# Mobile EMC measurement robot

**Who and why**
- We are an EMC test service that builds its own field equipment. At customers' laboratories our staff hold a small antenna over vehicle electronics by hand (ISO 11452-9). That is slow and hard to repeat.
- We need a wheeled robot with a six-axis arm that holds the antenna.

**The job**
- Bench 900 mm high. Hold the antenna level, 50 to 150 mm above the bench, up to 750 mm beyond the robot's side.
- Payload 10 kg, antenna included, at full stretch to any side. No tipping, even in a stop.
- Return to a point within ±0.1 mm with the base parked.
- While the antenna transmits, all motion power is off and the antenna stays put.
- Run 5 h on its own 48 V supply at an average of 450 W.

**Getting there**
- Doors 800 mm wide and 2100 mm high; turn round in a 1.4 m aisle; ramps of 1 in 12.
- Travel at 0.4 m/s or more. Mass up to 300 kg.
- Staff can push it away after a stop.

**Must fit**
- Tool face ISO 9409-1-50-4-M6.
- The laboratory's amplifier lead: 50 ohm, type N. Data by fibre.
- First antenna: 1.3 GHz. The robot's electronics must neither disturb the test nor be disturbed by it.

**People and service**
- It stops before it reaches a person.
- Our technicians change a failed joint drive on site with hand tools.

**Volume, cost, maker**
- 20 a year, at no more than 60,000 euros each, labour included.
- Maker: a sheet-metal and machine shop with an electronics bench. No money for moulds or dies.

---

**1. What the bench asks of the arm**

The antenna hangs on a rod. Its underside is 498 mm below the tool face and 619 mm below the wrist centre. With the antenna 150 mm over the bench, the wrist centre is at 900 + 150 + 619 = 1669 mm. I put the deck at 1000 mm, so the shoulder axis is at 1168.5 mm and the wrist is 500.5 mm above it. Links of 620 and 559 mm then reach √(1179² − 500.5²) = 1067 mm. The rod's 116 mm offset adds to that, and half the base's width (310 mm) comes off: 873 mm beyond the side. A deck 300 mm lower would leave about 670 mm and fail.

A gantry over the bench would be steadier, but it would have to be built up at every customer. A complete bought arm would be quicker to design, but a failed joint would send the whole arm away. So I design the arm around joints that our technicians can open.

**2. A base that turns on the spot**

The base is 620 × 1000 mm, with two driven wheels at mid-length and four castors. It turns about its own middle in a circle of 1154 mm. A steered axle could not do that, and four omnidirectional wheels would need two more drives.

The castors are fixed rigidly so that the arm stands steady. The drive wheels are sprung instead. At a ramp's foot they must drop 359 × 431 / 790 / 12 = 16.3 mm, and they have 18. At its crest they must rise as far, and have 18 mm there too; with 12 the base would rock over them. The side rails lie 26 mm above the tyres, so 8 mm stay free.

- The wheels slide upright on 16 mm shafts. On a swinging arm, the wheel's own pull would load or unload the tyre.
- Two springs of about 4.5 N/mm, pressed by 34 mm, and some 10 kg of drive give 400 N on each wheel. At full droop about 240 N is left.
- A ramp asks 295 × 9.81 / 12 = 241 N, and about 300 N with rolling drag. That is 16.5 N m a wheel; the gearmotors give 30. With the whole slope's pull at full droop, the tyres need a grip of about 0.63.
- 260°/s on a 220 mm tyre is 0.5 m/s.

**3. Standing without outriggers**

Outriggers would block the aisle and cost time at every stop. I rely on mass and a wide castor pattern, 500 × 790 mm. The 31 kg battery lies low at the rear, opposite the arm, and a 20 kg steel plate hangs under the floor below it. The controller limits the tool to 1 m/s and its ramps to 0.5 s. I estimate 370 N m of tilting moment in a stop at full reach and payload. A castor lifts at 450 and the robot tips at 620. Without the plate a castor would lift at 410: turned inward, the castors' wheels stand 214 mm from the middle, so the plate adds 20 × 9.81 × 0.214 = 42 N m.

**4. One joint, three sizes**

Each joint is a closed cartridge: output flange, torque sensor, crossed roller bearing, strain wave gear, frameless motor, brake and drive board. It is tested on the bench, and the housing slides over it. Motor and gear built straight into the casting would save parts, but could not be tested or swapped as a unit.

A planetary gear with 5 arc minutes of play would let the tool move 1.9 mm at 1300 mm. Strain wave gears avoid that and leave a hollow middle for cables. An encoder on the output side resolves 1300 × 2π / 2¹⁹ = 0.016 mm.

| Joint | Asked, stretched with 10 kg | Lasting / peak | Gear's average limit | Brake × 100 |
|---|---|---|---|---|
| J1 | about 50 N m in a stop | 280 / 346 | 281 | 500 |
| J2 | 270 N m | 280 / 346 | 281 | 500 |
| J3 | 110 N m | 135 / 163 | 140 | 250 |
| J4 to J6 | 12 N m from payload at 121 mm, plus the wrist | 31 / 50 | 51 | 60 |

The brakes close without current, so the antenna stays put while it transmits. The crossed roller bearing takes the tilting moment, and the sensor's four beams see mainly torque.

**5. Links that suit a small shop**

Six housings, the forearm and the foot are sand cast in A356. At 20 sets a year wooden patterns pay; dies do not, and milling from solid wastes most of the block. The upper arm is a 100 × 4 mm tube in 6061. 370 N m gives about 15 MPa at its turned ends, so stiffness and the bond matter more than strength. The forearm swings 120 mm sideways so that the last three axes meet in one point, which keeps the control simple.

**6. A frame that is also a shield**

Two frames of 40 × 40 × 3 mm steel tube are bolted together at four risers. Aluminium profile would be lighter, but the base needs its weight against tipping, and welded steel is cheaper and conducts at every joint. The arm's bolts end in steel bushes welded through two bearers, so they can't crush the tube.

The panels are 1.5 mm steel. Round the cabinet, finger strips join their bare rims to the frame. The deck has no slot under the cable brush, because one of 116 mm would be half a wave long at 1.3 GHz.

**7. Seeing people**

A recessed waist between skirt and cabinet gives two lidars a free scan plane, one at the front left corner and one at the rear right. The middle of each lies 7 mm outside the waist, so that it sees along its flank; further in, the rear one would miss a strip beside the right flank. The rear corner posts end at the side rails' height, which leaves room for its screws. Each has its own stop outputs to the safety relay, past the computer.

**8. Antenna, supply and cables**

- The rod keeps the antenna about two wavelengths below the tool face. An acetal clamp insulates the rod from the earthed plate. A stub stands beside it on the tool axis.
- A 48 V, 60 Ah battery holds 2880 Wh. With the rear skirt off, it slides out after one plug and two screws. At 31 kg it takes two people to carry.
- One power pair and one signal cable run from drive to drive through the hollow joints. On the arm, only the laboratory's amplifier lead hangs outside.
- An interlock cuts the drives' torque whenever the antenna isn't quiet, and then opens both contactors. With the torque alone cut, the 48 V link that feeds the drives would stay live.
- A selector at the rear releases the wheel brakes for pushing, or one joint at a time.
- The fan moves 135 m³/h at free flow. Even if all 450 W were lost in the cabinet, the air would warm by 10 K at that flow, and by somewhat more behind the grilles.

**Making**

- Frames: tube sawn, drilled, welded and powder coated. Wide holes (15 mm for M10, 5.5 mm for M4) take up welding errors.
- Ballast: cut from 25 mm steel plate, drilled and counterbored.
- Panels: laser cut and bent. Rims that follow a rounded corner are cut flat and welded on, as no flange folds round a corner.
- Castings: draft, cores in the hollow links, and machined seats only where something fits.
- Cartridge parts: mostly turned in 6061 and 7075, with pilots and dowels that locate them.
- Joint caps: sintered PA12, with no mould.
- Bought: gears, motors, bearings, brakes, gearmotors, castors, battery, controller, lidars.

**Assembly and service**

1. Weld and coat both frames.
2. Fit the ballast plate, castors, wheel drives, wheel driver, lids and lidars.
3. Bolt on the cabinet frame. Load the controller through the left side and the wired switchgear through the right.
4. Fit finger strips, fixed panels, rear panel, deck and arm plate.
5. Bolt down the foot. Build and test six cartridges. Bolt the output flange of each to its neighbour in the arm, through holes in the closed unit, then slide its housing on.
6. Hang the outer arm on the shoulder, fit the tool, slide in the battery and close the covers.

A drive board comes out under its cap, once its plugs, the encoder hub and three screws are off.

**Check against the brief**

- Reach over the bench: met, 873 mm at the worst height against 750.
- Payload 10 kg: not shown. With its centre at the tool face, J2 has only 4% in hand on an estimate, which another 100 mm would use up. The arm's weights must be worked out piece by piece; if J2 then needs over 280 N m, the arm must get lighter. The 270 N m on J2 and 110 N m on J3 are above their gears' ratings of 178 and 87 N m at 2000 rpm, so long work at full stretch costs gear life; how much must be worked out for the measuring cycle.
- No tipping: to be tested. 370 against 450 N m leaves a fifth in hand. But a J2 brake that drops at full speed can pass on its 500 N m and the gear's friction besides, so a castor may lift and the base rock. To hold it down would take at least 50 / 2.1 = 24 kg more ballast, and the mass limit leaves 5. How far it rocks must be worked out from the moving arm's energy, and then stopping the loaded arm by its brakes alone must show that the base doesn't tip; if it does, the tool must move slower than 1 m/s.
- ±0.1 mm: to be tested.
- Holding still with the power off: met. The motors get no current while the brakes above hold, and the open contactors part the drives' 48 V link from the battery. Each new move waits up to 1 s for the link to charge.
- 5 h: met, 2880 / 450 = 6.4 h with a new battery. It lasts 5 h down to 5 × 450 / (48 × 60) = 78% of its capacity; one of 50 Ah would fall short below 94%.
- Doors: met with the arm turned along the base, 666 mm of 800 over swung-out castor pedals and 1895 mm of 2100 high.
- Aisle: met, 1154 mm of 1400 with the arm turned the same way. Speed: met, 0.5 m/s against 0.4. Mass: not shown, 295 kg with the ballast is an estimate. Only 5 kg are left, so all weights must be summed before release and the first robot must be weighed.
- Ramps: foot and crest are met on travel, 18 mm each way against 16.3. The grip at the foot is to be tested: the tyres need 300 / (2 × 240) = 0.63 there, and the ballast has its share in that. If they slip, the wheel springs must press harder, which lowers the 450 N m above. Cross slowly with the arm folded.
- Pushing after a stop: the brakes can be released; the effort of pushing is to be tested.
- Tool face, type N and fibre: met, with four M6 on a 50 mm circle, a 50 ohm type N socket on the offset plate and a fibre port in the deck.
- 1.3 GHz antenna and mutual disturbance: to be tested. The rod is metal and may colour the field, and the wheel driver lies outside the cabinet's shield. If they disturb the test, the rod must be glass fibre and the driver needs a shielded case.
- Stopping for people: to be tested. Between them the two lidars look along all four sides. Their fields must first be worked out from the arm's reach, the time to stop and a person's walking speed.
- Changing a joint drive on site: to be tested.
- Cost: not costed. The repeated joint, sand castings, bent sheet and steel tube serve it. 20 a year needs no dies. Parts, labour and the castings' patterns must still be added up against 60,000 euros.
- Joint limits are in software only. Fixed stops would cost turning range, and a control fault could twist the cables. This stays open: each joint needs a stop that still allows its full range, such as a dragged one, and none is in the model yet.

To the buyer: we can't release the robot before the stop by its brakes alone has shown that it doesn't tip.

design.py (build123d, millimetres) builds the pieces and their assembly, and ends with product, the parts list, where each made piece names the folder of its shop programs. Its other words: bodies: what moves as one, the first standing still; joins: how the copies of a body hold; joints: a tree, each at 0 in the pose drawn; stops: copies that meet at the end of a range; couples: gears, screws, belts and cables; rolls: how it runs on the floor; springs: their two ends; cables: drawn only; order: each copy with the way it comes from, and how far; show: about six seconds of the product at work; along: threaded on before the wire is fixed; yearly: how many are made in a year; spec: the ratings, loads, sizes and flows of such a product; drives: what moves each axis; tools: tool points with their payload. Part 1 of 5:

FILE: design.py
"""Mobile EMC measurement robot: a differential-drive base and cabinet that carry a six-axis arm with a rod antenna."""
import math
from dataclasses import dataclass
from functools import cache

from build123d import *


# ---------------------------------------------------------------- base and cabinet
WIDTH, LENGTH, CORNER = 620, 1000, 30
SKIN, SEAM = 1.5, 1  # sheet of all panels; gap between two panels
SKIRT_LOW, SKIRT_TOP, CABINET_LOW, DECK = 105, 352, 450, 1000
WAIST_W, WAIST_L, WAIST_R, WAIST_STUB, WAIST_GAP = 510, 760, 15, 25, 1.5
SKIRT_SEAM_Y, RIM_SEAM_Y, RIM_W, RIM_R = 435, 371, 32, 12
SKIRT_SCREW_Z, SKIRT_SCREW_X, SKIRT_SCREW_Y = 256, (-245, 0, 245), 413
LIP_W, LIP_L, LIP_SCREW_X, LIP_SCREW_Y = 20, 540, 228, 489
RIM_SCREW_Y, LID_SCREW_Y, LID_INNER_Y = 481, (449, 368), 360
ARCH_R = 120
HATCH_Y, HATCH_TOP = 410, 863
HATCH_SCREW_Y, HATCH_SCREW_Z, HATCH_MID_Z = 395, (482, 651, 820), 844
DECK_SCREW_X, DECK_SCREW_Y = (-160, 0, 160), (-410, 0, 410)

TUBE, TUBE_WALL, TUBE_R = 40, 3, 4  # square tube of both frames
FRAME_X, FRAME_Y = WIDTH / 2 - SKIN - TUBE / 2, LENGTH / 2 - SKIN - TUBE / 2
SIDE_RAIL, CROSS_RAIL, BEARER = 2 * FRAME_Y - TUBE, WIDTH - 2 * CORNER - 3, 2 * FRAME_X - TUBE
FLOOR_Z, FLOOR_T = 108, 6
FLOOR_TOP = FLOOR_Z + FLOOR_T
BALLAST, BALLAST_Y, BALLAST_SCREW, BALLAST_SINK = (320, 320, 25), 300, 130, 5.5  # under the floor, between the swinging castors
LIP_PAD = (5, 16, FLOOR_Z - SKIRT_LOW - SKIN)  # a soft washer fills the play that lets an end skirt slide over the welded chassis
RING_Z, POST_X, POST_Y, LID_POST_Y, CORNER_POST_X = 266, 150, 250, 400, (CROSS_RAIL - TUBE) / 2  # chassis rails, clear of the raised tyres, and the posts under and on them
RISER_X, RISER_Y, RISER_CAP, RISER_HOLE, RISER_WASHER = 225, 310, 10, 15, (10.5, 25, 4)  # the wide holes take up what welding moves
LID_BEARER_T, LID_BEARER_L, DECK_BEARER_Y = 4, 570, 230
LOW_RAIL_Z, HATCH_RAIL_Z, TOP_RAIL_Z = CABINET_LOW + SKIN + TUBE / 2, 855, DECK - SKIN - TUBE / 2
END_STUD_X, SIDE_STUD_Y, STUD_HEAD, STUD_PLATE, STUD_HOLE, STUD_SPACER = (-220, 220), (-370, 60, 370), 20, 1.2, 7, (10, 2)
RIVET_NUT, RIVET_HOLE, PANEL_HOLE = (6.9, 8.7, 4.5, 8.1), 6.1, 5.5  # its head, length as set, thread and collar; its hole; a hole that finds it on a welded frame
REAR_SCREW_X, ARM_BUSH, BUSH_PROUD, BUSH_HOLE = (-220, 0, 220), (20, 46), 0.5, 26  # the arm plate stands on bare bushes, clear of the deck's paint
DUCT_X, DUCT_Y, DUCT_D = 226, 230, 40  # cable holes in the cabinet's floor
SWITCH_AT, SWITCH_HOLE, SWITCH_SCREWS, CHARGE_AT = (-170, 880), 59, 56, (-170, 770)  # on the rear panel, seen from behind
RELEASE_SWITCH_AT, RELEASE_BUTTON_AT = (-90, 770), (-30, 770)  # likewise
FAN_AT, INLET_AT, FAN, FAN_HOLE, FAN_SCREWS, GRILLE_T = (100, 860), (-100, 580), (120, 25, 4), 115.6, 105, 3  # likewise
GEAR_PANEL, GEAR_X, GEAR_Z, GEAR_POST, GEAR_SCREW_Z = (660, 320, 3), 190, 665, 340, (530, 800)  # the switchgear's panel, behind the right hatch
STRIP, STRIP_T, STRIP_PRESS = ((0, -13), (0, -6), (5, 0), (8, -1.5)), 0.2, 0.3  # a shielding strip's section, off the frame and toward the panel

# ---------------------------------------------------------------- running gear
TYRE_D, TYRE_W, TYRE_GRIP, RIM_SEAT, RIM_D, WHEEL_X = 220, 65, 1, 104, 127, 267.5  # tyre 2.50-4
RIM_WEB, WHEEL_BOLTS, WHEEL_PCD = 5, 5, 64
HUB_D, HUB_FLANGE_D, HUB_FLANGE_T, HUB_X, HUB_L = 42, 80, 10, 228, 57
AXLE_D, KEY_W, KEY_L, KEY_RISE = 25, 8, 40, 3  # parallel key DIN 6885 8 x 7
GEARBOX, GEARBOX_PILOT, GEARBOX_BOLTS, GEARMOTOR_L = 90, 70, 70, 160
CARRIER_X, CARRIER_T, CARRIER_BOSS, CARRIER_BLOCK, CARRIER_Z = 209, 35, 96, (46, 86), 142  # it slides upright, so that the wheel's pull can't lift it
DROOP, BUMP = 18, 18
GUIDE_Y, GUIDE_D, GUIDE_STUD, GUIDE_WASHER, LINEAR_BUSH, BUFFER_GRIP = 150, 16, 23, (10.5, 28, 4), (28, 37), 0.4
TIE_BAR, TIE_PAD, TIE_SCREW_Y, TIE_HOLE, TIE_WASHER = (40, 6), (32, 100), 35, 13, (8.4, 24, 2)  # the wide holes take up what welding moves
SPRING_D, SPRING_WIRE, SPRING_COILS, SPRING_FREE, SPRING_FITTED = 34, 3, 6, 102, 68  # with the drive's own weight 400 N on each wheel
WHEEL_Z = TYRE_D / 2
CARRIER_TOP = CARRIER_Z + CARRIER_BLOCK[1]
GUIDE_Z, GUIDE_TOP, SIDE_RAIL_TOP = FLOOR_TOP + GUIDE_WASHER[2], CARRIER_TOP + SPRING_FITTED, RING_Z + TUBE / 2
GUIDE_L = GUIDE_TOP - GUIDE_Z
CASTOR_X, CASTOR_Y, CASTOR_D, CASTOR_W, CASTOR_TRAIL, CASTOR_HOLES = 250, 395, 80, 30, 36, (60, 80)
CASTOR_PLATE = (85, 100, 3)
PEDAL, PEDAL_W, PEDAL_T = ((26, -13), (62, -22), (82, -34)), 26, 2.5

# ---------------------------------------------------------------- electrics
BATTERY, BATTERY_Y, STRAP_Y, STRAP_W, STRAP_FOOT, STRAP_PAD, TRAY_LIP = (340, 300, 200), 270, (215, 325), 30, 26, 2, 25
RUNNER_X, RUNNER_W, RUNNER_Y, TRAY_SCREW_Y, TRAY_PIN, STRAP_STUD = 180, 22, (125, 485), (135, 470), (7, 2), (6.5, 0.8, 10)
BATTERY_PLUG, BATTERY_PLUG_AT, BATTERY_HANDLE = (50, 45, 36), (105, 125), (110, 32, 14)  # on its rear face
WHEEL_DRIVER, WHEEL_DRIVER_AT = (180, 130, 50), (0, -250)
CONTROLLER, CONTROLLER_X, CONTROLLER_SCREW_X, CONTROLLER_SOCKETS = (390, 525, 290), -50, 130, range(-150, 151, 50)
COMPUTER, COMPUTER_AT = (180, 140, 60), (60, 585)  # on the switchgear's panel: y and z
EAR, EAR_T = 8, 3  # screws stand this far outside a bought case
DIN_L, DIN_Z, DIN_SCREW_Y, MODULE_L = 560, 745, 270, 90  # rail EN 60715 35 x 7.5
DIN_MODULES = {"Charge relay": (250, 22, 80), "Charge fuse": (228, 18, 80), "Main fuse": (188, 54, 80), "Line filter": (125, 60, 60), "Contactor": (65, 45, 85), "Precharge unit": (-25, 28, 80),
               "Arm fuse": (-49, 18, 80), "Wheel fuse": (-68, 18, 80), "Release fuse": (-87, 18, 80), "Logic fuse": (-106, 18, 80), "Branch fuse": (-125, 18, 80), "Converter": (-156, 40, 105),
               "Safety relay": (-201, 45, 100), "Fibre converter": (-242, 30, 85)}  # y, width, height
CONTACTOR_PITCH = -50
POWER_BOARD, POWER_BOARD_AT, POWER_BOARD_HOLES, POWER_BOARD_RISE, PCB = (135, 70), (-130, 590), (125, 60), 10, 1.6
POWER_PLUGS = [(13 * k - 52, 19) for k in range(9)]
LIDAR_AT, LIDAR_D, LIDAR_H, LIDAR_BASE = (-262, -455), 48, 34, 50  # outside the waist, to see along the flank; the rear one likewise, seen from behind
LIDAR_SCREWS, LIDAR_CABLE, LIDAR_HOLE = ((-6, 16), (16, -4)), (4, 4), 11
LIDAR_PAD, LIDAR_PAD_AT = (36, 2), (5, 7)  # it lies on the lid alone, so that the skirt's rim slides in under the lidar
STOP_AT, STOP_HOLE = (203, -435), 22.3
BUTTON_X, BUTTON_Y, BUTTON_HOLE = (-152, -117, -82), 365, 16.2
STALK_AT, PORT_AT = (8, 355), (120, 395)
PANEL_AT, PANEL, PANEL_SCREW_X = (85, 105), (170, 150, 7), 60
BRUSH_AT, BRUSH, BRUSH_SLOT = (168, -265), (34, 130, 4), (20, 116)

# ---------------------------------------------------------------- arm
ARM_Y, PLATE, PLATE_Y, ARM_DUCT = -242, (476, 320, 15), -230, 60
FOOT, FOOT_H, FOOT_D, FOOT_EDGE, FOOT_SLOPE_TOP, FOOT_CORNER, FOOT_BOLTS, FOOT_SEAT, FOOT_PIN_X = 200, 56, 154, 12, 27, 16, 170, 11, 88
FOOT_PIN_DEPTH, FOOT_ROOM, FOOT_WASHER = 9, (142, 36), (8.4, 16, 1.6)
SHOULDER_H, UPPER_ARM, FOREARM, WRIST, WRIST_OFFSET = 153, 620, 559, 121, 34.5
ARM_TUBE, ARM_TUBE_WALL, ARM_TUBE_SEAT, ARM_TUBE_SOCKET, TUBE_SCREW_IN, TUBE_SCREW_PAIR, TUBE_SCREW_SEAT = 100, 4, 99, 36, 20, 10, 54
DOWEL, DOWEL_IN, DOWEL_PLAY, TUBE_DOWEL_IN = 4, 6, 0.1, 29  # the pins that clock a link; how deep each end sits; play of the free end
NECK_SPIGOT, NECK_SPIGOT_L, NECK_SCREWS, NECK_SCREW_IN = 50, 26, 6, 12
JOINT_GAP, CAP_WALL, CAP_LIP, CAP_SCREW_DROP, BLEND = 1, 3, 4, 6, 25
PLUG_WAY, PLUG_WAY_R = (20, 9), 3  # cast over the ledge of a housing whose neck lies low, so that plugged leads pass
GASKET, GASKET_FREE, GASKET_W = 1, 1.5, 2  # self-adhesive foam, squeezed by a third
CAP_SCREW_ANGLES, ELBOW_TONGUE = (-45, -135), 59
SLIP, BOND = 0.06, 0.04  # play of a pilot, and of a bonded seat, taken off the shaft
SEAT, LEAD_IN = 0.02, 0.5  # play of a ball bearing's seat; chamfer at a fit
FLANGE_D, FLANGE_BODY, FLANGE_ROOM, LIGHT_RING, SOCKET_DROP = 88, 55, 48, (83, 6), 38
LIGHT_WINDOWS, LIGHT_WEB = 8, 5
FLANGE_BOARD, FLANGE_BOARD_SCREWS, FLANGE_RECESS, FLANGE_PADS = 60, 53, 46, ((-14.5, -2), (-10, 10.5))
ISO_BOSS, ISO_PCD, ISO_RECESS, ISO_PIN = 63, 50, 31.5, 6  # ISO 9409-1-50-4-M6
ROD_OFFSET, ROD_D, ROD_WALL, ROD_L = 116, 25, 3, 482
OFFSET_T, OFFSET_COLLAR, OFFSET_FLOOR, OFFSET_D, OFFSET_END_D = 14, 20, 8, 84, 100
CLAMP_FLANGE, CLAMP_D, CLAMP_L, CLAMP_PCD, CLAMP_SET, CLAMP_SLEEVE = (80, 16), 48, 72, 64, (40, 65), (8, 10)
STUB_FLANGE, STUB_D, STUB_L, STUB_SINK = (64, 12), 37, 116, 6.5
END_BAR, END_CORNER, END_PLUG, END_PLAY = (104, 25, 8), 4, 14, 0.5
CLAMP_FLOOR, FEED_HOLE = 4, 8  # the floor keeps the rod off the earthed plate
DIPOLE, DIPOLE_GAP, DIPOLE_SLOT, BALUN, BALUN_LEAD_X = (47, 6, 1.5), 3, (100, 8, 2), (12, 16), 3  # a half wave at 1.3 GHz


@dataclass(frozen=True)
class Cartridge:
    """One size of joint drive. Heights run from its output face toward the cap."""
    size: int  # of the strain wave set
    case: float  # outside of the cartridge, and the housing's bore
    circle: float  # of the screws to the housing and to the driven link
    screw: int
    count: int
    flange_t: float
    spigot: float  # pilot into the driven link
    bearing: tuple  # crossed roller: bore, outside, width
    clamp: tuple  # inner clamp ring: thickness, screw, circle
    sensor: tuple  # outside, thickness, circle, screw, hub, width of a beam
    spline: tuple  # circular spline: outside, width, circle, screw
    cup: tuple  # flexspline: outside, depth, boss thickness, circle, screw, count
    cup_room: float
    motor: tuple  # outside, stack, length over the windings, air gap's diameter, rotor bore
    wall: float  # of the motor case
    shaft: tuple  # bearing seat, bearing outside, nose in the wave generator, tail in the brake
    wave_hub: float  # how far the wave generator's hub stands into the cup
    clip: tuple  # its circlip, DIN 471: thickness, groove, height of the lugs
    seal: float  # outside of the shaft seal
    grease_seal: float  # outside of the lip seal on the output flange
    leads: tuple  # the motor's three leads as a bundle, and their hole
    bridge_r: float  # radius of the drive board's half bridges
    bridges: tuple  # their angles
    tube: float  # cable tube
    tube_bearing: float  # outside of the bearing that centres it in the rotor shaft
    brake: tuple  # outside, height
    sink: float  # height of the heat sink
    lengths: tuple  # screws of: output, inner clamp ring, sensor, flexspline, circular spline, shield, housing, brake, motor

    def __post_init__(self):
        z = {"motor_d": self.motor[0] + 2 * self.wall, "hub_bore": self.sensor[4] + 1,
             "rim_bore": self.sensor[2] - 2 * self.sensor[3] - 2, "bearing_z": self.flange_t + 0.5 + OUTER_CLAMP[0]}
        z["bearing_top"] = z["bearing_z"] + self.bearing[2]
        z["cup_z"] = z["bearing_top"] + self.clamp[0] + 1
        z["spline_z"] = z["cup_z"] + self.cup[1]
        z["spline_top"] = z["spline_z"] + self.spline[1]
        z["case_top"] = z["spline_top"] + self.spline[3] + 2.5
        z["shield_top"] = z["case_top"] + self.screw - 1
        z["ledge_z"] = z["shield_top"] + self.screw
        z["ledge_top"] = z["ledge_z"] + 2 * self.screw - 2
        z["front_z"] = z["spline_top"] + 5.5
        z["stack_z"] = z["shield_top"] + 3.5 + (self.motor[2] - self.motor[1]) / 2
        z["stack_top"] = z["stack_z"] + self.motor[1]
        z["rear_z"] = z["shield_top"] + 5 + self.motor[2]
        z["motor_top"] = z["rear_z"] + ROTOR_BEARING_W + 2
        z["board_z"] = z["motor_top"] + self.sink
        z["shaft_top"] = z["board_z"] - READER_T - ENCODER_GAP
        z["ring_z"] = z["board_z"] + PCB + READER_T + ENCODER_GAP
        z["sensor_pin"] = (self.sensor[3], 2 * min(5, self.sensor[1] - 1))
        z["between"] = 100 // self.count  # degrees from an output screw to the free place beside it
        z["wave_z"] = z["spline_z"] - self.wave_hub
        z["nose_z"] = z["wave_z"] - NOSE_END
        z["key_z"] = (z["wave_z"] + z["spline_top"]) / 2
        z["shoulder_d"] = self.bearing[0] + 6  # of the output flange, under the bearing's inner ring
        z["post_circle"] = (self.brake[0] + z["motor_d"]) / 2 - 1
        z["brake_circle"] = self.brake[0] - 7
        z["lead_circle"] = self.motor[0] - 3.5 - self.leads[1]
        z["reader_y"] = (self.tube / 2 + 4.5, -self.shaft[3] / 2 - 3)  # the encoders' readers, on the drive board and under it
        self.__dict__.update(z)


ROTOR_BEARING_W, SEAL_W, SHAFT_FLAT, ENCODER_T, ENCODER_GAP, READER_T, WAVE_SPRING, BRAKE_HUB = 7, 4, 0.6, 3, 0.4, 1.8, 0.5, (2, 12)
TUBE_OUT, TUBE_STEEL, TUBE_STOP, TUBE_FLAT, TUBE_SET_Z, TUBE_BEARING_W = 12, 1.5, 2, (0.4, 8), 9, 4  # cable tube: over the board, wall, shoulder in the sensor, flat and set screw of its hub
HUB_PLAY, HUB_LIP = 1.5, 1.5  # the encoder's hub can be set so far either way; its lip over the tube's end
WAVE_KEY, WAVE_KEYWAY, NOSE_END, CLIP_PLAY = (3, 10), (1.8, 1.4), 5, 0.1  # parallel key DIN 6885 A 3 x 3 x 10; its depth in shaft and hub; the shaft beyond the hub
GREASE_SEAL_W, GREASE_SEAL_GRIP = 3, 0.8
CLAMP_SCREWS, OUTER_CLAMP, SHIM, LIP_GRIP, V_RING_H = 12, (4, 4, 12), 0.2, 0.4, 2.5  # the outer clamp ring: thickness, screw, its length
PAD_W, PAD_GAP, PAD_SQUEEZE, SINK_SLOT, SINK_SCREWS, SINK_SEAT = 12, 3, 1, 16, (90, 247, 340), 5
O_RING, O_RING_ROOM = 1.5, (1.2, 2.1)  # its cord; its recess, across and deep
OUTPUT_SEAL, SEAL_COLLAR, SEAL_GLAND = 2.5, (1.7, 1.5), (2.2, 4.7)  # an O-ring's cord; the collar below it and the gland round it, across and high
LARGE = Cartridge(32, 146, 134, 5, 12, 10, 120, (80, 120, 16), (4, 4, 67), (112, 7, 100, 5, 52, 14), (110, 14, 100, 5), (81, 24, 6, 40, 8, 8), 91,
                  (115, 25, 38, 87, 72), 4, (40, 52, 35, 36), 2, (1.5, 33, 5.6), 47, 100, (5.6, 7), 42, (8, -45, -135), 25, 32, (96, 23), 30, (16, 12, 16, 20, 25, 8, 25, 25, 16))
MEDIUM = Cartridge(25, 116, 104, 5, 8, 10, 90, (60, 90, 13), (3, 3, 51), (84, 6, 74, 4, 40, 10), (85, 10, 75, 4), (63, 22, 5, 30, 6, 8), 68,
                   (85, 23, 34, 63, 51), 3, (30, 42, 27, 27), 3, (1.2, 25.6, 4.6), 37, 76, (4.3, 5.5), 34, (6, -45, -137), 17, 23, (72, 18), 25, (16, 10, 12, 16, 20, 8, 25, 20, 16))
SMALL = Cartridge(17, 86, 76, 4, 8, 8, 64, (40, 65, 10), (3, 3, 34.5), (58, 5, 51, 3, 26.5, 6), (60, 6.5, 54, 3), (43, 21.5, 4, 21, 3, 10), 48,
                  (60, 10, 19, 43, 33), 3, (25, 37, 22, 24), 6, (1.2, 21, 4.2), 33, 54, (3.5, 4.5), 24.5, (4, -44, -138), 15, 21, (50, 14), 20, (12, 10, 12, 12, 12, 6, 20, 16, 12))

# Each plug in its socket: length, width, height, and the pitch of a pair. All but the motors' pass through their cable tube
PLUGS = {"XT30": (10.2, 5.2, 16, 5), "XT60": (15.5, 8.1, 23, 7.2), "DF11-6": (8, 5, 8, 0), "DF11-10": (12, 5, 8, 0), "Mega-Fit": (17.8, 12.3, 24, 0), "Mini-Fit": (13.8, 9.6, 20, 0),
         "Micro-Fit": (12.7, 6.9, 17.5, 0), "PicoBlade": (6.8, 3.2, 6, 0), "SH": (5, 3, 6, 0)}
PLUG_PINS = {"XT30": (1.8, [(-2.5, 0), (2.5, 0)]), "XT60": (4.5, [(-3.6, 0), (3.6, 0)]),  # the sockets' larger holes, and their places
             "Mega-Fit": (1.8, [(x, y) for x in (-5.7, 0, 5.7) for y in (-2.85, 2.85)] + [(8.2, -5.6)])}
# Kind, x, y and turn on the drive board, by where the lead goes
DRIVE_PLUGS = {LARGE: {"tube": ("XT60", 0, -33, 0), "neck": ("XT60", 0, 32, 0), "tube signals": ("DF11-6", -5, 43, 0), "neck signals": ("DF11-6", 5, 43, 0),
                       "gauge": ("SH", -17, 28, 0), "motor": ("Mega-Fit", -40, 0, 90), "brake": ("PicoBlade", -40, 15, 0)},
               MEDIUM: {"tube": ("XT30", 0, -24, 0), "neck": ("XT60", 0, 27, 0), "tube signals": ("DF11-6", -5, 37, 0), "neck signals": ("DF11-6", 5, 37, 0),
                        "gauge": ("SH", -15, 22, 0), "motor": ("Mini-Fit", -27, 0, 90), "brake": ("PicoBlade", -27, 12.5, 0)},
               SMALL: {"tube": ("XT30", 0, -21, 0), "neck": ("XT30", 0, 19, 0), "tube signals": ("DF11-6", -5, 26.5, 0), "neck signals": ("DF11-6", 5, 26.5, 0),
                       "gauge": ("SH", -11, 18.5, 0), "motor": ("Micro-Fit", -19, 0, 90), "brake": ("PicoBlade", -17, 11, 0)}}
FLANGE_PLUGS = {"tube": ("XT30", 0, -3, 0), "tube signals": ("DF11-6", 0, 4.5, 0), "socket 1": ("DF11-10", 0, -14, 0), "socket 2": ("DF11-10", 14, 0, 90), "ring": ("SH", 11, -19, 0)}


@dataclass(frozen=True)
class Housing:
    """A T-shaped joint housing: a barrel along z round its cartridge, and a neck along y to the next link."""
    drive: Cartridge
    barrel: tuple  # radius, z: from the output end over the cap's crown
    neck: tuple  # radius, y
    neck_z: float
    room: tuple  # radius inside the neck at the barrel's axis and at the neck's end
    seam: tuple  # the cap's parting: height on the axis, slope in degrees
    face: object  # what the neck takes: a cartridge's output, "tube" or "forearm"
    clock: float = 0  # how far that cartridge is turned on the neck
    bevel: tuple = ()  # the cone that ends the neck: radius and y where it starts, and its last radius
    plug_way: float = 0  # y at which the way for the plugs ends
    crease: int = 0  # the row of the barrel at which the cap's flank meets its crown in an edge
    screw_sides: tuple = (-1, 1)  # of a neck that takes the tube: toward the output, toward the cap

    @property
    def reach(self):
        return self.neck[-1][1]

    @property
    def end_r(self):
        return self.bevel[2] if self.bevel else self.neck[-1][0]


BIG_BARREL = ((79, 1), (79, 60), (79, 120), (77, 158), (72, 175), (66, 191), (57, 202), (46, 211), (25, 219), (0, 221))
SHOULDER = Housing(LARGE, BIG_BARREL, ((70, 0), (73, 40), (76, 75), (79, 101)), SHOULDER_H - FOOT_H, (57, 57), (137, 24), LARGE, 180, crease=5)
ROOT = Housing(LARGE, BIG_BARREL, ((69, 0), (68, 50), (67, 85), (66, 104), (65, 120)), 97, (56, 45), (137, 24), "tube", bevel=(66, 106, 53), crease=5, screw_sides=(1,))
HEAD = Housing(MEDIUM, ((64, 1), (65, 50), (65, 110), (63, 150), (57, 178), (43, 198), (22, 206), (0, 207)), ((59, 0), (62, 35), (63, 70), (58, 122)), 93.5, (48, 45), (127, 20), "tube", bevel=(59, 114, 53))
ELBOW = Housing(SMALL, ((52, 1), (55, 50), (55, 100), (53, 125), (50, 145), (43, 159), (25, 165), (0, 166)), ((46, 0), (54, 30), (61, 55), (64, 70)), 99, (33, 42), (119, 33), MEDIUM, 90)
KNUCKLE_BARREL = ((50, 1), (51, 35), (51, 70), (49, 96), (44, 120), (37, 139), (28, 149), (14, 153), (0, 154))
KNUCKLE = Housing(SMALL, KNUCKLE_BARREL, ((43, 0), (41, 45), (34, 80), (30, 112)), 52, (42, 18), (93, 8), "forearm", plug_way=62)
WRIST_HOUSING = Housing(SMALL, ((47.5, 1), (51, 26), (51, 60), (50, 96), (47, 124), (40, 145), (27, 156), (0, 158)), ((42, 0), (44, 30), (47, 52), (50, 68)), 52, (38, 29), (96, 14), SMALL, 90, plug_way=54)
SCOOP, SCOOP_AT, SCOOP_LEAN, SCOOP_ANGLES = (16, 90), (90, 162), 12, (-25, -155)  # finger scoops in the large caps: half axes of the ellipsoid; radius and z of its centre
COCKPIT = (20, 33, 124)

FOREARM_L, FOREARM_SWING, FOREARM_WALL, FOREARM_RING, FOREARM_THROAT = FOREARM - ELBOW.neck_z - KNUCKLE.reach, WRIST_HOUSING.reach + KNUCKLE.neck_z, 5.5, 18, 42
FOREARM_ROWS = ((0, 0, 52, 52), (32, 1, 48, 48), (72, 8, 41, 39), (122, 28, 36, 32), (180, 62, 33, 29), (240, 96, 31, 28), (295, 116, 29, 28),
                (FOREARM_L, FOREARM_SWING, 30, 30))  # x, y, half width, half height

FOOT_Z = DECK + BUSH_PROUD + PLATE[2]
SHOULDER_Z = FOOT_Z + SHOULDER_H
ELBOW_Z = SHOULDER_Z + UPPER_ARM
WRIST_Y = ARM_Y + WRIST_OFFSET
TOOL_Z = ELBOW_Z - WRIST
ARM_TUBE_L = UPPER_ARM - ROOT.reach - HEAD.reach + 2 * ARM_TUBE_SOCKET
FLANGE_L = WRIST - WRIST_HOUSING.neck_z

# ---------------------------------------------------------------- ISO metric screws
PITCH = {3: 0.5, 4: 0.7, 5: 0.8, 6: 1, 8: 1.25, 10: 1.5, 12: 1, 16: 1.5, 22: 1.5}
CLEAR = {3: 3.4, 4: 4.5, 5: 5.5, 6: 6.6, 8: 9, 10: 11}
HEAD_D = {3: 5.5, 4: 7, 5: 8.5, 6: 10, 8: 13, 10: 16}
KEY_AF = {3: 2.5, 4: 3, 5: 4, 6: 5, 8: 6, 10: 8}
NUTS = {4: (7, 5), 5: (8, 5, 11.8), 8: (13, 8, 17.9), 10: (15, 10, 21.8)}  # across flats, height, flange
SUNK = 2.24  # a countersunk head's diameter over its thread's

UP, DOWN = (Align.CENTER, Align.CENTER, Align.MIN), (Align.CENTER, Align.CENTER, Align.MAX)
FLIP = Rot(180, 0, 0)


# ================================================================ features
def broken(outline):
    """Corners (diameter, z) of a turned outline; a third number is the chamfer at that corner."""
    corners, points = [Vector(p[0] / 2, p[1]) for p in outline], []
    for k, p in enumerate(outline):
        ways = (corners[k - 1], corners[(k + 1) % len(corners)]) if len(p) > 2 else ()
        points += [corners[k] + (way - corners[k]).normalized() * p[2] for way in ways] or [corners[k]]
    return [(2 * p.X, p.Y) for p in points]


def half_section(outline):
    """The half section of a turned outline, to be revolved about z."""
    return Face(Wire.make_polygon([(d / 2, 0, z) for d, z in broken(outline)]))


def ring(bore, outside, z0, z1):
    return half_section([(bore, z0), (outside, z0), (outside, z1), (bore, z1)])


def drill(d, depth):
    """A hole down from each active location."""
    Cylinder(d / 2, depth, align=DOWN, mode=Mode.SUBTRACT)


def tap(d, reach):
    """A blind thread down from each active location, for a screw that reaches so far: deeper by the tap's lead, and drilled three pitches deeper still."""
    depth = math.ceil(reach + 1.5 * PITCH[d])
    drill(d - PITCH[d], depth + 3 * PITCH[d])
    drill(d, depth)


def countersink(d, depth, sunk=0.0):
    drill(CLEAR[d], depth)
    Cone(CLEAR[d] / 2, SUNK * d / 2 + sunk, (SUNK * d - CLEAR[d]) / 2 + sunk, align=DOWN, mode=Mode.SUBTRACT)


def pilot(d, depth):
    """A bore that takes a spigot, with its lead-in."""
    drill(d, depth)
    Cone(d / 2, d / 2 + LEAD_IN, LEAD_IN, align=DOWN, mode=Mode.SUBTRACT)


def rivet_hole(depth):
    drill(RIVET_HOLE, depth)
    Cone(RIVET_HOLE / 2, RIVET_NUT[0] / 2, (RIVET_NUT[0] - RIVET_HOLE) / 2, align=DOWN, mode=Mode.SUBTRACT)


def circle_of(diameter, count, z=0.0, start=0.0, flip=False):
    """Places on a bolt circle, their z up, or down if flipped."""
    return [Rot(0, 0, start + 360 * k / count) * Pos(diameter / 2, 0, z) * (FLIP if flip else Pos()) for k in range(count)]


def radial(radius, z, angle):
    """A place on a cylinder about z, its z pointing outward."""
    return Rot(0, 0, angle) * Pos(radius, 0, z) * Rot(0, 90, 0)


def facing(at, way, x=None):
    """A place whose z points that way."""
    return Plane(at, x_dir=x, z_dir=way).location


def four(x, y):
    return [(sx * x, sy * y) for sx in (-1, 1) for sy in (-1, 1)]


def output_circle(j, z, flip=False):
    return circle_of(j.circle, j.count, z, 45, flip)


def housing_circle(j, z, flip=False):
    return circle_of(j.circle, j.count, z, 45 - 180 / j.count, flip)


def clamp_circle(j, z, flip=False):
    """The outer clamp ring's screws stand close to the bearing."""
    return circle_of(j.bearing[1] + 7, j.count, z, 45 - 180 / j.count, flip)


def shield_circle(j, z, flip=False):
    return circle_of(j.circle, 4, z, 45 + j.between, flip)


def motor_circle(j, z):
    return circle_of(j.circle, 4, z, 45 - j.between)


def case_pin(j, z):
    """It clocks gear case, shield, motor and housing."""
    return circle_of(j.circle, 1, z, 45 + 360 / j.count + j.between)[0]


def link_pin(j, z):
    """It clocks the output flange on the driven link."""
    return housing_circle(j, z)[0]


def sensor_pin(j, z):
    return circle_of(j.sensor[2], 1, z, 45)[0]


def output_threads(j, face):
    """The tapped circle that a cartridge's output flange is screwed to, and the hole for its dowel."""
    with Locations(*[face * p for p in output_circle(j, 0)]):
        tap(j.screw, j.lengths[0] - output_seat(j))
    with Locations(face * link_pin(j, 0)):
        drill(DOWEL + DOWEL_PLAY, DOWEL_IN + 1)


def flat(sketch, thickness, holes=()):
    """A flat cut piece; holes: x, y, diameter."""
    with BuildPart() as plate:
        extrude(sketch, thickness, dir=(0, 0, 1))
        for x, y, d in holes:
            with Locations((x, y, thickness)):
                drill(d, thickness)
    return plate.part


def folded(corners, thickness, radius):
    """The section of a bent sheet. corners: its outline along the middle of the sheet; radius: inside the bends."""
    with BuildSketch() as strip:
        with BuildLine():
            FilletPolyline(*corners, radius=radius + thickness / 2)
            offset(amount=thickness / 2, side=Side.BOTH, kind=Kind.ARC)
        make_face()
        for end, before in ((corners[0], corners[1]), (corners[-1], corners[-2])):
            way = (Vector(end) - Vector(before)).normalized()
            with Locations(Vector(end) + way * thickness):
                Rectangle(2 * thickness, 2 * thickness, mode=Mode.SUBTRACT)
    return strip.sketch


# ================================================================ standard parts
@cache
def make_cap_screw(d, length):
    with BuildPart() as screw:
        revolve(half_section([(0, -length), (d, -length, 0.1 * d), (d, 0), (HEAD_D[d], 0), (HEAD_D[d], d, 0.08 * d), (0, d)]), Axis.Z)
        with BuildSketch(Plane.XY.offset(d)):
            RegularPolygon(KEY_AF[d] / 2, 6, major_radius=False)
        extrude(amount=-0.55 * d, mode=Mode.SUBTRACT)
    return screw.part


@cache
def make_button_screw(d, length):
    with BuildPart() as screw:
        revolve(half_section([(0, -length), (d, -length, 0.1 * d), (d, 0), (1.9 * d, 0), (1.9 * d, 0.08 * d), (1.6 * d, 0.3 * d), (0.85 * d, 0.55 * d), (0, 0.55 * d)]), Axis.Z)
        with BuildSketch(Plane.XY.offset(0.55 * d)):
            RegularPolygon(0.31 * d, 6, major_radius=False)
        extrude(amount=-0.35 * d, mode=Mode.SUBTRACT)
    return screw.part


@cache
def make_sunk_screw(d, length):
    with BuildPart() as screw:
        revolve(half_section([(0, -length), (d, -length, 0.1 * d), (d, (1 - SUNK) * d / 2), (SUNK * d, 0), (0, 0)]), Axis.Z)
        with BuildSketch():
            RegularPolygon(0.32 * d, 6, major_radius=False)
        extrude(amount=-0.4 * d, mode=Mode.SUBTRACT)
    return screw.part


@cache
def make_set_screw(d, length):
    with BuildPart() as screw:
        revolve(half_section([(0, -length), (d, -length, 0.12 * d), (d, 0), (0, 0)]), Axis.Z)
        with BuildSketch():
            RegularPolygon(d / 4, 6, major_radius=False)
        extrude(amount=-0.5 * d, mode=Mode.SUBTRACT)
    return screw.part


def hexagon(across, height, bore):
    with BuildPart() as nut:
        with BuildSketch():
            RegularPolygon(across / 2, 6, major_radius=False)
            Circle(bore / 2, mode=Mode.SUBTRACT)
        extrude(amount=height)
    return nut.part


def make_nut(d):
    across, height, *flange = NUTS[d]
    body = hexagon(across, height, d)
    with BuildPart() as nut:
        add(body)
        for rim in flange:
            revolve(half_section([(d, 0), (rim, 0), (rim, 0.15 * d), (across - 0.5, 0.3 * d), (d, 0.3 * d)]), Axis.Z)
    return nut.part


def make_rivet_nut():
    """As set: its head lies flush, and its neck is folded to a collar behind the wall."""
    head, length, threaded, collar = RIVET_NUT
    with BuildPart() as nut:
        revolve(half_section([(4.7, 0), (head, 0), (RIVET_HOLE, (RIVET_HOLE - head) / 2), (RIVET_HOLE, -TUBE_WALL), (collar, -TUBE_WALL), (collar, threaded - length), (RIVET_HOLE, threaded - length),
                              (RIVET_HOLE, -length, 0.4), (4, -length), (4, threaded - length), (4.7, threaded - length)]), Axis.Z)
    return nut.part


def make_panel_nut(d):
    return hexagon(d + 4, 4, d)


def make_dowel(d, length):
    with BuildPart() as pin:
        revolve(half_section([(0, 0), (d, 0, 0.1 * d), (d, length, 0.1 * d), (0, length)]), Axis.Z)
    return pin.part


def make_ring(bore, outside, z0, z1):
    """A bought ring: washer, insert, buffer, encoder ring, seal."""
    with BuildPart() as part:
        revolve(ring(bore, outside, z0, z1), Axis.Z)
    return part.part


def make_standoff(length):
    with BuildPart() as post:
        with BuildSketch():
            RegularPolygon(2.75, 6, major_radius=False)
        extrude(amount=length)
        Cylinder(1.5, 5, align=DOWN)
        with Locations((0, 0, length)):
            drill(3, 7)
    return post.part


def make_bearing_ring(bore, outside, width, inner):
    """One ring of a bearing; the rolling elements go with the outer one."""
    seam, track = bore + 0.42 * (outside - bore), 0.2 * (outside - bore)
    with BuildPart() as race:
        if inner:
            revolve(half_section([(bore, 0, 0.3), (seam - 0.1, 0), (seam - 0.1, 0.3 * width), (seam - 0.1 - track, width / 2), (seam - 0.1, 0.7 * width), (seam - 0.1, width), (bore, width, 0.3)]), Axis.Z)
        else:
            lip = bore + 0.62 * (outside - bore)
            revolve(half_section([(seam, 0.5), (lip, 0.5), (lip, 0), (outside, 0, 0.3), (outside, width, 0.3), (lip, width), (lip, width - 0.5), (seam, width - 0.5),
                             (seam, 0.7 * width), (seam - track, width / 2), (seam, 0.3 * width)]), Axis.Z)
    return race.part


def make_o_ring(bore, cord):
    with BuildPart() as seal:
        Torus((bore + cord) / 2, cord / 2)
    return seal.part


def make_v_ring(shaft, lip):
    """It grips the shaft; its lip presses on a face at z = 0."""
    bore = shaft - LIP_GRIP
    with BuildPart() as seal:
        revolve(half_section([(bore, -V_RING_H), (bore + 3.4, -V_RING_H), (bore + 2.4, -1.2), (lip, -0.1), (lip - 0.6, 0.3), (bore, -1)]), Axis.Z)
    return seal.part


def make_lip_seal(shaft, outside, width=SEAL_W, grip=LIP_GRIP):
    """Its lip leans toward the grease, at z = 0."""
    with BuildPart() as seal:
        bore, middle = shaft - grip, (shaft + outside) / 2
        revolve(half_section([(middle, 0), (outside, 0), (outside, width), (middle, width), (middle, 0.65 * width), (bore, 0.4 * width), (bore, 0.25 * width), (middle, 0.35 * width)]), Axis.Z)
    return seal.part


def make_parallel_key(width, length):
    with BuildPart() as key:
        with BuildSketch():
            SlotOverall(length, width)
        extrude(amount=width)
    return key.part


def make_circlip(thickness, groove, lug):
    """As it sits in its groove; it thins toward its lugs."""
    inner = groove / 2
    with BuildPart() as clip:
        with BuildSketch():
            with Locations((0, 0.15 * lug)):
                Circle(inner + 0.55 * lug)
            Rectangle(3 * lug, inner + lug, align=(Align.CENTER, Align.MAX))
            Circle(inner + lug, mode=Mode.INTERSECT)
            Circle(inner, mode=Mode.SUBTRACT)
            Rectangle(lug, groove, align=(Align.CENTER, Align.MAX), mode=Mode.SUBTRACT)
            with Locations((-lug, -inner - 0.3 * lug), (lug, -inner - 0.3 * lug)):
                Circle(1, mode=Mode.SUBTRACT)
        extrude(amount=thickness)
    return clip.part


def make_plug(kind):
    """A socket with its keyed plug in it, drawn as one"""
    length, width, height, _ = PLUGS[kind]
    with BuildPart() as plug:
        with BuildSketch() as plan:
            Rectangle(length, width)
            chamfer(plan.vertices().group_by(Axis.X)[0], width / 4)
        extrude(amount=height)
    return plug.part


def plug_place(kind, x, y, turn):
    return Pos(x, y, PCB) * Rot(0, 0, turn)


def plug_holes(plugs):
    for plug in (p for p in plugs.values() if p[0] in PLUG_PINS):
        d, pins = PLUG_PINS[plug[0]]
        with Locations(*[plug_place(*plug) * Pos(pin) for pin in pins]):
            drill(d, PCB)


# ================================================================ joint cartridge, drawn at its heights over the output face
def output_flange_outline(j):
    hub, top = j.bearing[0], j.bearing_top - 0.1  # the clamp ring presses the bearing, not the hub
    recess, floor = j.sensor[4] + 2 * O_RING_ROOM[0], top - O_RING_ROOM[1]
    collar = j.case + 2 * SEAL_COLLAR[0]
    return [(j.sensor[0], -3, LEAD_IN), (j.spigot - SLIP, -3, LEAD_IN), (j.spigot - SLIP, 0), (collar, 0, 0.3), (collar, SEAL_COLLAR[1], 0.3), (j.case, SEAL_COLLAR[1]), (j.case, j.flange_t, LEAD_IN), (j.shoulder_d, j.flange_t),
            (j.shoulder_d, j.bearing_z, LEAD_IN), (hub, j.bearing_z), (hub, top, LEAD_IN), (recess, top), (recess, floor), (j.hub_bore, floor), (j.hub_bore, 0.5), (j.rim_bore, 0.5), (j.rim_bore, 0), (j.sensor[0], 0)]


def output_seat(j):
    return j.flange_t - j.screw - 0.3


def make_output_flange(j):
    with BuildPart() as flange:
        revolve(half_section(output_flange_outline(j)), Axis.Z)
        with Locations(*output_circle(j, j.flange_t)):
            drill(CLEAR[j.screw], j.flange_t)
            drill(HEAD_D[j.screw] + 0.5, j.flange_t - output_seat(j))
        with Locations(*circle_of(j.sensor[2], 8, j.flange_t, 22.5)):
            drill(j.sensor[3], j.flange_t)
        with Locations(sensor_pin(j, j.flange_t)):
            drill(j.sensor_pin[0], j.flange_t)
        with Locations(link_pin(j, j.flange_t)):
            drill(DOWEL, j.flange_t)
        with Locations(*circle_of(j.clamp[2], CLAMP_SCREWS, j.bearing_top - 0.1)):
            tap(j.clamp[1], j.lengths[1] - j.clamp[0])
    return flange.part


def make_outer_clamp_ring(j):
    """It carries the gear's output seal, and is bedded in sealant. Drawn with its countersinks up; it is fitted turned over."""
    thick, d, _ = OUTER_CLAMP
    with BuildPart() as clamp:
        Cylinder((j.case - 0.6) / 2, thick, align=UP)
        with Locations((0, 0, thick)):
            pilot(j.grease_seal, thick)
        with Locations(*output_circle(j, thick)):
            drill(HEAD_D[j.screw] + 0.5, thick)
        with Locations(*clamp_circle(j, thick)):
            countersink(d, thick)
    return clamp.part


def make_inner_clamp_ring(j):
    with BuildPart() as clamp:
        revolve(ring(j.hub_bore, j.shoulder_d, 0, j.clamp[0]), Axis.Z)
        with Locations(*circle_of(j.clamp[2], CLAMP_SCREWS, j.clamp[0])):
            countersink(j.clamp[1], j.clamp[0])
    return clamp.part


def sensor_outline(j):
    """The cable tube stands on a shoulder in its bore, and is the flexspline's pilot."""
    outside, thick, _, _, hub, _ = j.sensor
    mouth = j.tube - 2 * TUBE_STEEL
    return [(mouth, -thick, 1), (outside - SLIP, -thick, LEAD_IN), (outside - SLIP, 0, LEAD_IN), (hub, 0), (hub, j.cup_z - SHIM, LEAD_IN), (j.tube, j.cup_z - SHIM, 0.3),
            (j.tube, TUBE_STOP - thick), (mouth, TUBE_STOP - thick)]


def sensor_windows(j):
    with BuildSketch() as windows:
        Circle(j.rim_bore / 2)
        Circle(j.sensor[4] / 2 + 1, mode=Mode.SUBTRACT)
        with PolarLocations(0, 2, angular_range=180):
            Rectangle(j.sensor[0], j.sensor[5], mode=Mode.SUBTRACT)
        fillet(windows.vertices(), 3.2)
    return windows.sketch


def make_torque_sensor(j):
    """The flexspline turns the hub; four beams carry the torque to the rim."""
    with BuildPart() as sensor:
        revolve(half_section(sensor_outline(j)), Axis.Z)
        extrude(sensor_windows(j), j.sensor[1], dir=(0, 0, -1), mode=Mode.SUBTRACT)
        with Locations(*circle_of(j.sensor[2], 8, 0, 22.5)):
            drill(CLEAR[j.sensor[3]], j.sensor[1])
        with Locations(sensor_pin(j, 0)):
            drill(j.sensor_pin[0] + DOWEL_PLAY, j.sensor[1])
        with Locations(*circle_of(j.cup[3], j.cup[5], j.cup_z - SHIM)):
            tap(j.cup[4], j.lengths[3] - j.cup[2])
    return sensor.part


def make_friction_shim(j):
    return flat(Circle(j.sensor[4] / 2) - Circle(j.tube / 2 + 0.3), SHIM, [(p.position.X, p.position.Y, CLEAR[j.cup[4]]) for p in circle_of(j.cup[3], j.cup[5])])


def make_gauge_bridge(j):
    """Four strain gauges on the beams, and their amplifier on the hub."""
    with BuildPart() as bridge:
        with BuildSketch(Plane.XY.offset(-j.sensor[1])):
            Circle(j.sensor[4] / 2)
            with PolarLocations(0, 2, angular_range=180):
                Rectangle(j.rim_bore - 4, j.sensor[5] - 2)
            Circle(j.tube / 2 + 1, mode=Mode.SUBTRACT)
        extrude(amount=-0.8)
        with Locations(*circle_of((j.sensor[4] + j.tube) / 2 + 1, 2, -j.sensor[1] - 0.8, 45)):
            Box(4, 6, 2, align=DOWN)
    return bridge.part


def gear_case_outline(j):
    low, relief = j.bearing_z + 0.1, j.bearing[1] - 7
    return [(j.bearing[1], low, LEAD_IN), (j.case - 2 * SLIP, low, LEAD_IN), (j.case - 2 * SLIP, j.case_top, LEAD_IN), (j.spline[0], j.case_top, LEAD_IN), (j.spline[0], j.spline_z),
            (j.cup_room, j.spline_z), (j.cup_room, j.bearing_top + 1), (relief, j.bearing_top + 1), (relief, j.bearing_top), (j.bearing[1], j.bearing_top)]


def gear_case_waist(j):
    """Diameter, from and to: between its two flanges the case is thinned."""
    return j.spline[0] + 6, j.bearing_top + 4, j.case_top - 14


def make_gear_case(j):
    waist, low, high = gear_case_waist(j)
    with BuildPart() as case:
        revolve(half_section(gear_case_outline(j)), Axis.Z)
        revolve(ring(waist, j.case, low, high), Axis.Z, mode=Mode.SUBTRACT)
        with Locations(*output_circle(j, j.case_top)):  # the output screws and their driver pass here
            drill(HEAD_D[j.screw] + 0.5, j.case_top)
        with Locations(*housing_circle(j, j.case_top)):
            tap(j.screw, j.lengths[6] - (j.ledge_top - j.case_top))
        with Locations(*motor_circle(j, j.case_top)):
            tap(3, j.lengths[8] - (j.ledge_z - j.case_top))
        with Locations(case_pin(j, j.case_top)):
            drill(DOWEL, DOWEL_IN + 1)
        with Locations(*clamp_circle(j, j.bearing_z + 0.1, flip=True)):
            tap(OUTER_CLAMP[1], OUTER_CLAMP[2] - OUTER_CLAMP[0])
        with Locations(*circle_of(j.spline[2], 12, j.spline_z)):
            tap(j.spline[3], j.lengths[4] - j.spline[1])
    return case.part


def make_circular_spline(j):
    with BuildPart() as spline:
        revolve(half_section([(j.cup[0] + 0.2, j.spline_z), (j.spline[0], j.spline_z, LEAD_IN), (j.spline[0], j.spline_top, LEAD_IN), (j.cup[0] + 0.2, j.spline_top)]), Axis.Z)
        with Locations(*circle_of(j.spline[2], 12, j.spline_top)):
            drill(j.spline[3] + 0.5, j.spline[1])
    return spline.part


def make_flexspline(j):
    d, low, boss = j.cup[0], j.cup_z, j.sensor[4] + 2
    with BuildPart() as cup:
        revolve(half_section([(j.tube, low, 0.3), (boss, low), (boss, low + 0.5), (d - 1, low + 0.5, 2), (d - 1, j.spline_z - 1), (d, j.spline_z), (d, j.spline_top), (d - 2.6, j.spline_top),
                         (d - 2.6, low + 1.3, 1.6), (boss, low + 1.3), (boss, low + j.cup[2]), (j.tube, low + j.cup[2])]), Axis.Z)
        with Locations(*circle_of(j.cup[3], j.cup[5], low + j.cup[2])):
            drill(CLEAR[j.cup[4]], j.cup[2])
    return cup.part


def make_wave_generator(j):
    d, bore, low = j.cup[0] - 2.8, j.shaft[2], j.wave_z
    with BuildPart() as plug:
        revolve(half_section([(bore, low), (bore + 11, low), (bore + 11, j.spline_z), (d, j.spline_z, LEAD_IN), (d, j.spline_top), (0.93 * d, j.spline_top), (0.93 * d, j.spline_top - 2),
                         (0.8 * d, j.spline_top - 2), (0.8 * d, j.spline_top), (bore, j.spline_top, LEAD_IN)]), Axis.Z)
        with Locations((bore / 2, 0, low)):
            Box(2 * WAVE_KEYWAY[1], WAVE_KEY[0], j.spline_top - low, align=UP, mode=Mode.SUBTRACT)
    return plug.part


def front_shield_outline(j):
    boss, seal, low, top = j.shaft[1] + 6, j.seal, j.spline_top + 0.8, max(j.front_z + ROTOR_BEARING_W, j.shield_top + 3)
    return [(seal, low, LEAD_IN), (boss, low), (boss, j.case_top - 2), (j.spline[0] - SLIP, j.case_top - 2, LEAD_IN), (j.spline[0] - SLIP, j.case_top), (j.case - 0.6, j.case_top, 0.3),
            (j.case - 0.6, j.shield_top, 0.3), (j.motor[0] - BOND, j.shield_top), (j.motor[0] - BOND, j.shield_top + 2, LEAD_IN), (boss, j.shield_top + 2), (boss, top),
            (j.shaft[1] + SEAT, top, LEAD_IN), (j.shaft[1] + SEAT, j.front_z), (seal, j.front_z)]


def flange_holes(j, top, thick):
    """What shield and motor case have alike: holes for the housing's screws, for the output screws with their driver, and for the dowel."""
    for places, d in ((housing_circle(j, top), CLEAR[j.screw]), (output_circle(j, top), HEAD_D[j.screw] + 0.5), ([case_pin(j, top)], DOWEL + DOWEL_PLAY)):
        with Locations(*places):
            drill(d, thick)


def make_front_shield(j):
    thick = j.shield_top - j.case_top
    with BuildPart() as shield:
        revolve(half_section(front_shield_outline(j)), Axis.Z)
        flange_holes(j, j.shield_top, thick)
        with Locations(*motor_circle(j, j.shield_top)):
            drill(CLEAR[3], thick)
        with Locations(*shield_circle(j, j.case_top, flip=True)):
            countersink(3, thick)
    return shield.part


def motor_case_outline(j):
    seat, step, floor = j.motor[0] + BOND, j.motor[0] - 3, j.rear_z + ROTOR_BEARING_W + WAVE_SPRING  # the rear bearing floats against a wave spring
    return [(seat, j.shield_top, LEAD_IN), (j.case - 0.6, j.shield_top, 0.3), (j.case - 0.6, j.ledge_z, 0.3), (j.motor_d, j.ledge_z), (j.motor_d, j.motor_top, LEAD_IN),
            (j.shaft[1] - 4, j.motor_top), (j.shaft[1] - 4, floor), (j.shaft[1] + SEAT, floor), (j.shaft[1] + SEAT, j.rear_z, LEAD_IN), (step, j.rear_z), (step, j.stack_top), (seat, j.stack_top)]


def make_motor_case(j):
    with BuildPart() as case:
        revolve(half_section(motor_case_outline(j)), Axis.Z)
        flange_holes(j, j.ledge_z, j.screw)
        with Locations(*shield_circle(j, j.ledge_z)):
            drill(3, j.screw)
        with Locations(*motor_circle(j, j.ledge_z)):
            countersink(3, j.screw)
        with Locations(*circle_of(j.brake_circle, 3, j.motor_top, 90), *sink_screws(j, j.motor_top)):
            tap(3, 5)
        with Locations(*circle_of(j.lead_circle, 1, j.motor_top, 180)):  # the motor's leads leave here
            drill(j.leads[1], j.motor_top - j.rear_z)
    return case.part


def make_stator(j):
    outside, stack, length, gap, _ = j.motor
    coils = 24 if j is LARGE else 18
    with BuildPart() as stator:
        revolve(ring(gap, outside, j.stack_z, j.stack_top), Axis.Z)
        with Locations(*circle_of((outside + gap) / 2 - 1.5, coils, j.stack_z + stack / 2)):
            Box((outside - gap) / 2 - 4, 0.8 * math.pi * gap / coils, length)
    return stator.part


def make_rotor(j):
    return make_ring(j.motor[4], j.motor[3] - 1.2, j.stack_z, j.stack_top)

def rotor_shaft_outline(j):
    seat, nose, tail = j.shaft[0] - SEAT, j.shaft[2] - SEAT, j.shaft[3] - BOND
    drum, low, bore = j.motor[4] - BOND, j.nose_z, j.tube + (1 if j is SMALL else 2)
    shoulder, floor = j.motor_top + BRAKE_HUB[0], j.shaft_top - TUBE_BEARING_W
    return [(bore, low, 0.3), (nose, low, 0.3), (nose, j.spline_top), (seat, j.spline_top, 0.3), (seat, j.front_z + ROTOR_BEARING_W), (seat + 4, j.front_z + ROTOR_BEARING_W),
            (seat + 4, j.stack_z + 1), (drum, j.stack_z + 1, LEAD_IN), (drum, j.stack_top), (drum + 3, j.stack_top), (drum + 3, j.stack_top + 2), (seat + 4, j.stack_top + 2), (seat + 4, j.rear_z),
            (seat, j.rear_z), (seat, shoulder, 0.1 if j is SMALL else LEAD_IN), (tail, shoulder), (tail, j.shaft_top, 0.3), (j.tube_bearing + SEAT, j.shaft_top, 0.3), (j.tube_bearing + SEAT, floor),
            (j.tube_bearing - 2, floor), (j.tube_bearing - 2, floor - 1), (bore, floor - 1)]


def clip_groove(j):
    """Diameter, from and to."""
    return j.clip[1], j.wave_z - j.clip[0] - CLIP_PLAY, j.wave_z


def key_seat(j):
    """The floor of the rotor shaft's keyway."""
    return radial(j.shaft[2] / 2 - WAVE_KEYWAY[0], j.key_z, 0)


def keyway(j):
    return key_seat(j) * SlotOverall(WAVE_KEY[1], WAVE_KEY[0])


def make_rotor_shaft(j):
    """A key drives the wave generator, and a circlip holds it against the shoulder. A flat takes the brake's hub and the encoder ring."""
    (groove, low, high), slot = clip_groove(j), keyway(j)
    with BuildPart() as shaft:
        revolve(half_section(rotor_shaft_outline(j)), Axis.Z)
        revolve(ring(groove, j.shaft[2], low, high), Axis.Z, mode=Mode.SUBTRACT)
        extrude(slot, WAVE_KEY[0], dir=(1, 0, 0), mode=Mode.SUBTRACT)
        with Locations((j.shaft[3] / 2 - SHAFT_FLAT + 1, 0, j.motor_top + BRAKE_HUB[0])):
            Box(2, j.shaft[3], j.sink, align=UP, mode=Mode.SUBTRACT)
    return shaft.part


def make_brake_body(j):
    (outside, height), bore, low, disc = j.brake, j.shaft[3] + 7, j.motor_top, j.brake_circle - 5
    with BuildPart() as brake:
        revolve(half_section([(bore, low), (outside, low), (outside, low + height, LEAD_IN), (bore, low + height), (bore, low + 5.5), (disc, low + 5.5), (disc, low + 2.5), (bore, low + 2.5)]), Axis.Z)
        with Locations(*circle_of(j.brake_circle, 3, low + height, 90)):
            drill(CLEAR[3], height)
            drill(6, 3)
        with Locations(*circle_of(j.lead_circle, 1, low + height, 180)):
            drill(j.leads[1] + 1, height)
    return brake.part


def keyed_hub(j, outline):
    """A bought hub whose bore has a flat, for the rotor shaft's tail."""
    low, top = outline[0][1], outline[-1][1]
    with BuildPart() as hub:
        revolve(half_section(outline), Axis.Z)
        with Locations((j.shaft[3] / 2 - SHAFT_FLAT + SEAT + 0.5, 0, low)):
            Box(1, 10, top - low, align=UP)
    return hub.part


def make_brake_disc(j):
    bore, disc, (low, top) = j.shaft[3], j.brake_circle - 6, (j.motor_top + z for z in BRAKE_HUB)
    return keyed_hub(j, [(bore, low), (bore + 6, low), (bore + 6, low + 0.7), (disc, low + 0.7), (disc, low + 3.3), (bore + 6, low + 3.3), (bore + 6, top), (bore, top)])


def make_motor_encoder_ring(j):
    """It stands on the brake's hub, which sets its reading gap."""
    bore, low, under = j.shaft[3], j.motor_top + BRAKE_HUB[1], j.shaft_top - ENCODER_T
    return keyed_hub(j, [(bore, low), (bore + 5, low), (bore + 5, under), (bore + 10, under), (bore + 10, j.shaft_top), (bore, j.shaft_top)])


def make_output_encoder_ring(j):
    return make_ring(j.tube + 4, j.tube + 14, j.ring_z, j.ring_z + 2)


def encoder_hub_outline(j):
    """It slides on the cable tube until its ring lies on a feeler gauge over the reader, and its set screw locks it there. Its flared lip, clear of the tube's end, guards the leads."""
    seat, lip, mouth = j.tube + 4 - BOND, j.board_z + TUBE_OUT + HUB_PLAY, j.tube - 2 * TUBE_STEEL
    return [(j.tube, j.ring_z, 0.3), (seat, j.ring_z, 0.3), (seat, j.ring_z + 2), (j.tube + 8, j.ring_z + 2), (j.tube + 8, lip + HUB_LIP, LEAD_IN), (mouth, lip + HUB_LIP, 1), (mouth, lip), (j.tube, lip)]


def make_encoder_hub(j):
    with BuildPart() as hub:
        revolve(half_section(encoder_hub_outline(j)), Axis.Z)
        with Locations(radial(j.tube / 2 + 4, j.board_z + TUBE_SET_Z, 0)):
            drill(3, 5)
    return hub.part


def sink_screws(j, z):
    return [circle_of(j.post_circle, 1, z, angle)[0] for angle in SINK_SCREWS]


def heat_sink_outline(j):
    bore, lip, under, floor = j.brake[0] + 0.2, max(j.shaft[3] + 13, j.brake[0] - 26), j.motor_top + j.brake[1] + 0.8, j.board_z - PAD_GAP
    return [(bore, j.motor_top, LEAD_IN), (j.motor_d, j.motor_top, 0.3), (j.motor_d, j.board_z), (j.post_circle - 7, j.board_z), (j.post_circle - 7, floor), (lip, floor), (lip, under), (bore, under)]


def heat_sink_posts(j):
    """Of the rim, what lies within this triangle stays, and carries the board."""
    return RegularPolygon(j.post_circle / 2 + 6, 3, rotation=30)


def make_heat_sink(j):
    """It leads the bridges' heat round the brake, into the motor case and the housing."""
    rim = Pos(0, 0, j.board_z) * (Circle(j.motor_d) - heat_sink_posts(j))
    with BuildPart() as sink:
        revolve(half_section(heat_sink_outline(j)), Axis.Z)
        extrude(rim, PAD_GAP, dir=(0, 0, -1), mode=Mode.SUBTRACT)
        with Locations((-j.motor_d / 2, 0, j.motor_top)):  # for the motor's and the brake's leads
            Box(j.motor_d, SINK_SLOT, j.sink, align=UP, mode=Mode.SUBTRACT)
        with Locations(*circle_of(j.post_circle, 3, j.board_z, 30)):
            tap(3, 5)
        with Locations(*sink_screws(j, j.board_z - PAD_GAP)):
            drill(CLEAR[3], j.sink)
            drill(6, SINK_SEAT - PAD_GAP)
    return sink.part


def make_thermal_pad():
    """As sold; the board presses it."""
    return flat(Rectangle(PAD_W, PAD_W), PAD_GAP + PAD_SQUEEZE)


def make_encoder_reader():
    with BuildPart() as chip:
        Box(5, 5, READER_T, align=UP)
    return chip.part


def cable_tube_outline(j):
    bore, low, top = j.tube - 2 * TUBE_STEEL, TUBE_STOP - j.sensor[1], j.board_z + TUBE_OUT
    return [(bore, low), (j.tube - SEAT, low, 0.3), (j.tube - SEAT, top, 0.3), (bore, top)]


def make_cable_tube(j):
    """Its flat clocks the encoder's hub, wherever that is set."""
    with BuildPart() as tube:
        revolve(half_section(cable_tube_outline(j)), Axis.Z)
        with Locations(radial(j.tube / 2 - TUBE_FLAT[0], j.board_z + TUBE_SET_Z, 0)):
            Box(TUBE_FLAT[1], j.tube, 2, align=UP, mode=Mode.SUBTRACT)
    return tube.part


def make_drive_board(j):
    with BuildPart() as board:
        revolve(ring(j.tube + 2, j.motor_d, 0, PCB), Axis.Z)
        with Locations(*circle_of(j.post_circle, 3, PCB, 30)):
            drill(3.2, PCB)
        with Locations(*circle_of(j.motor_d - 2, 1, PCB, 180)):  # notch for the motor's and the brake's leads
            drill(j.motor_d - j.lead_circle + 4, PCB)
        plug_holes(DRIVE_PLUGS[j])
    return board.part


# ================================================================ housings, caps and links
def barrel_section(rows, crease):
    with BuildSketch(Plane.XZ) as half:
        with BuildLine():
            if crease:
                below, edge, above = map(Vector, rows[crease - 1:crease + 2])
                Spline(*rows[:crease + 1], tangents=((0, 1), edge - below))
                Spline(*rows[crease:], tangents=(above - edge, (-1, 0)))
            else:
                Spline(*rows, tangents=((0, 1), (-1, 0)))
            Polyline(rows[-1], (0, rows[0][1]), rows[0])
        make_face()
    return half.sketch.rotate(Axis.Z, -90)
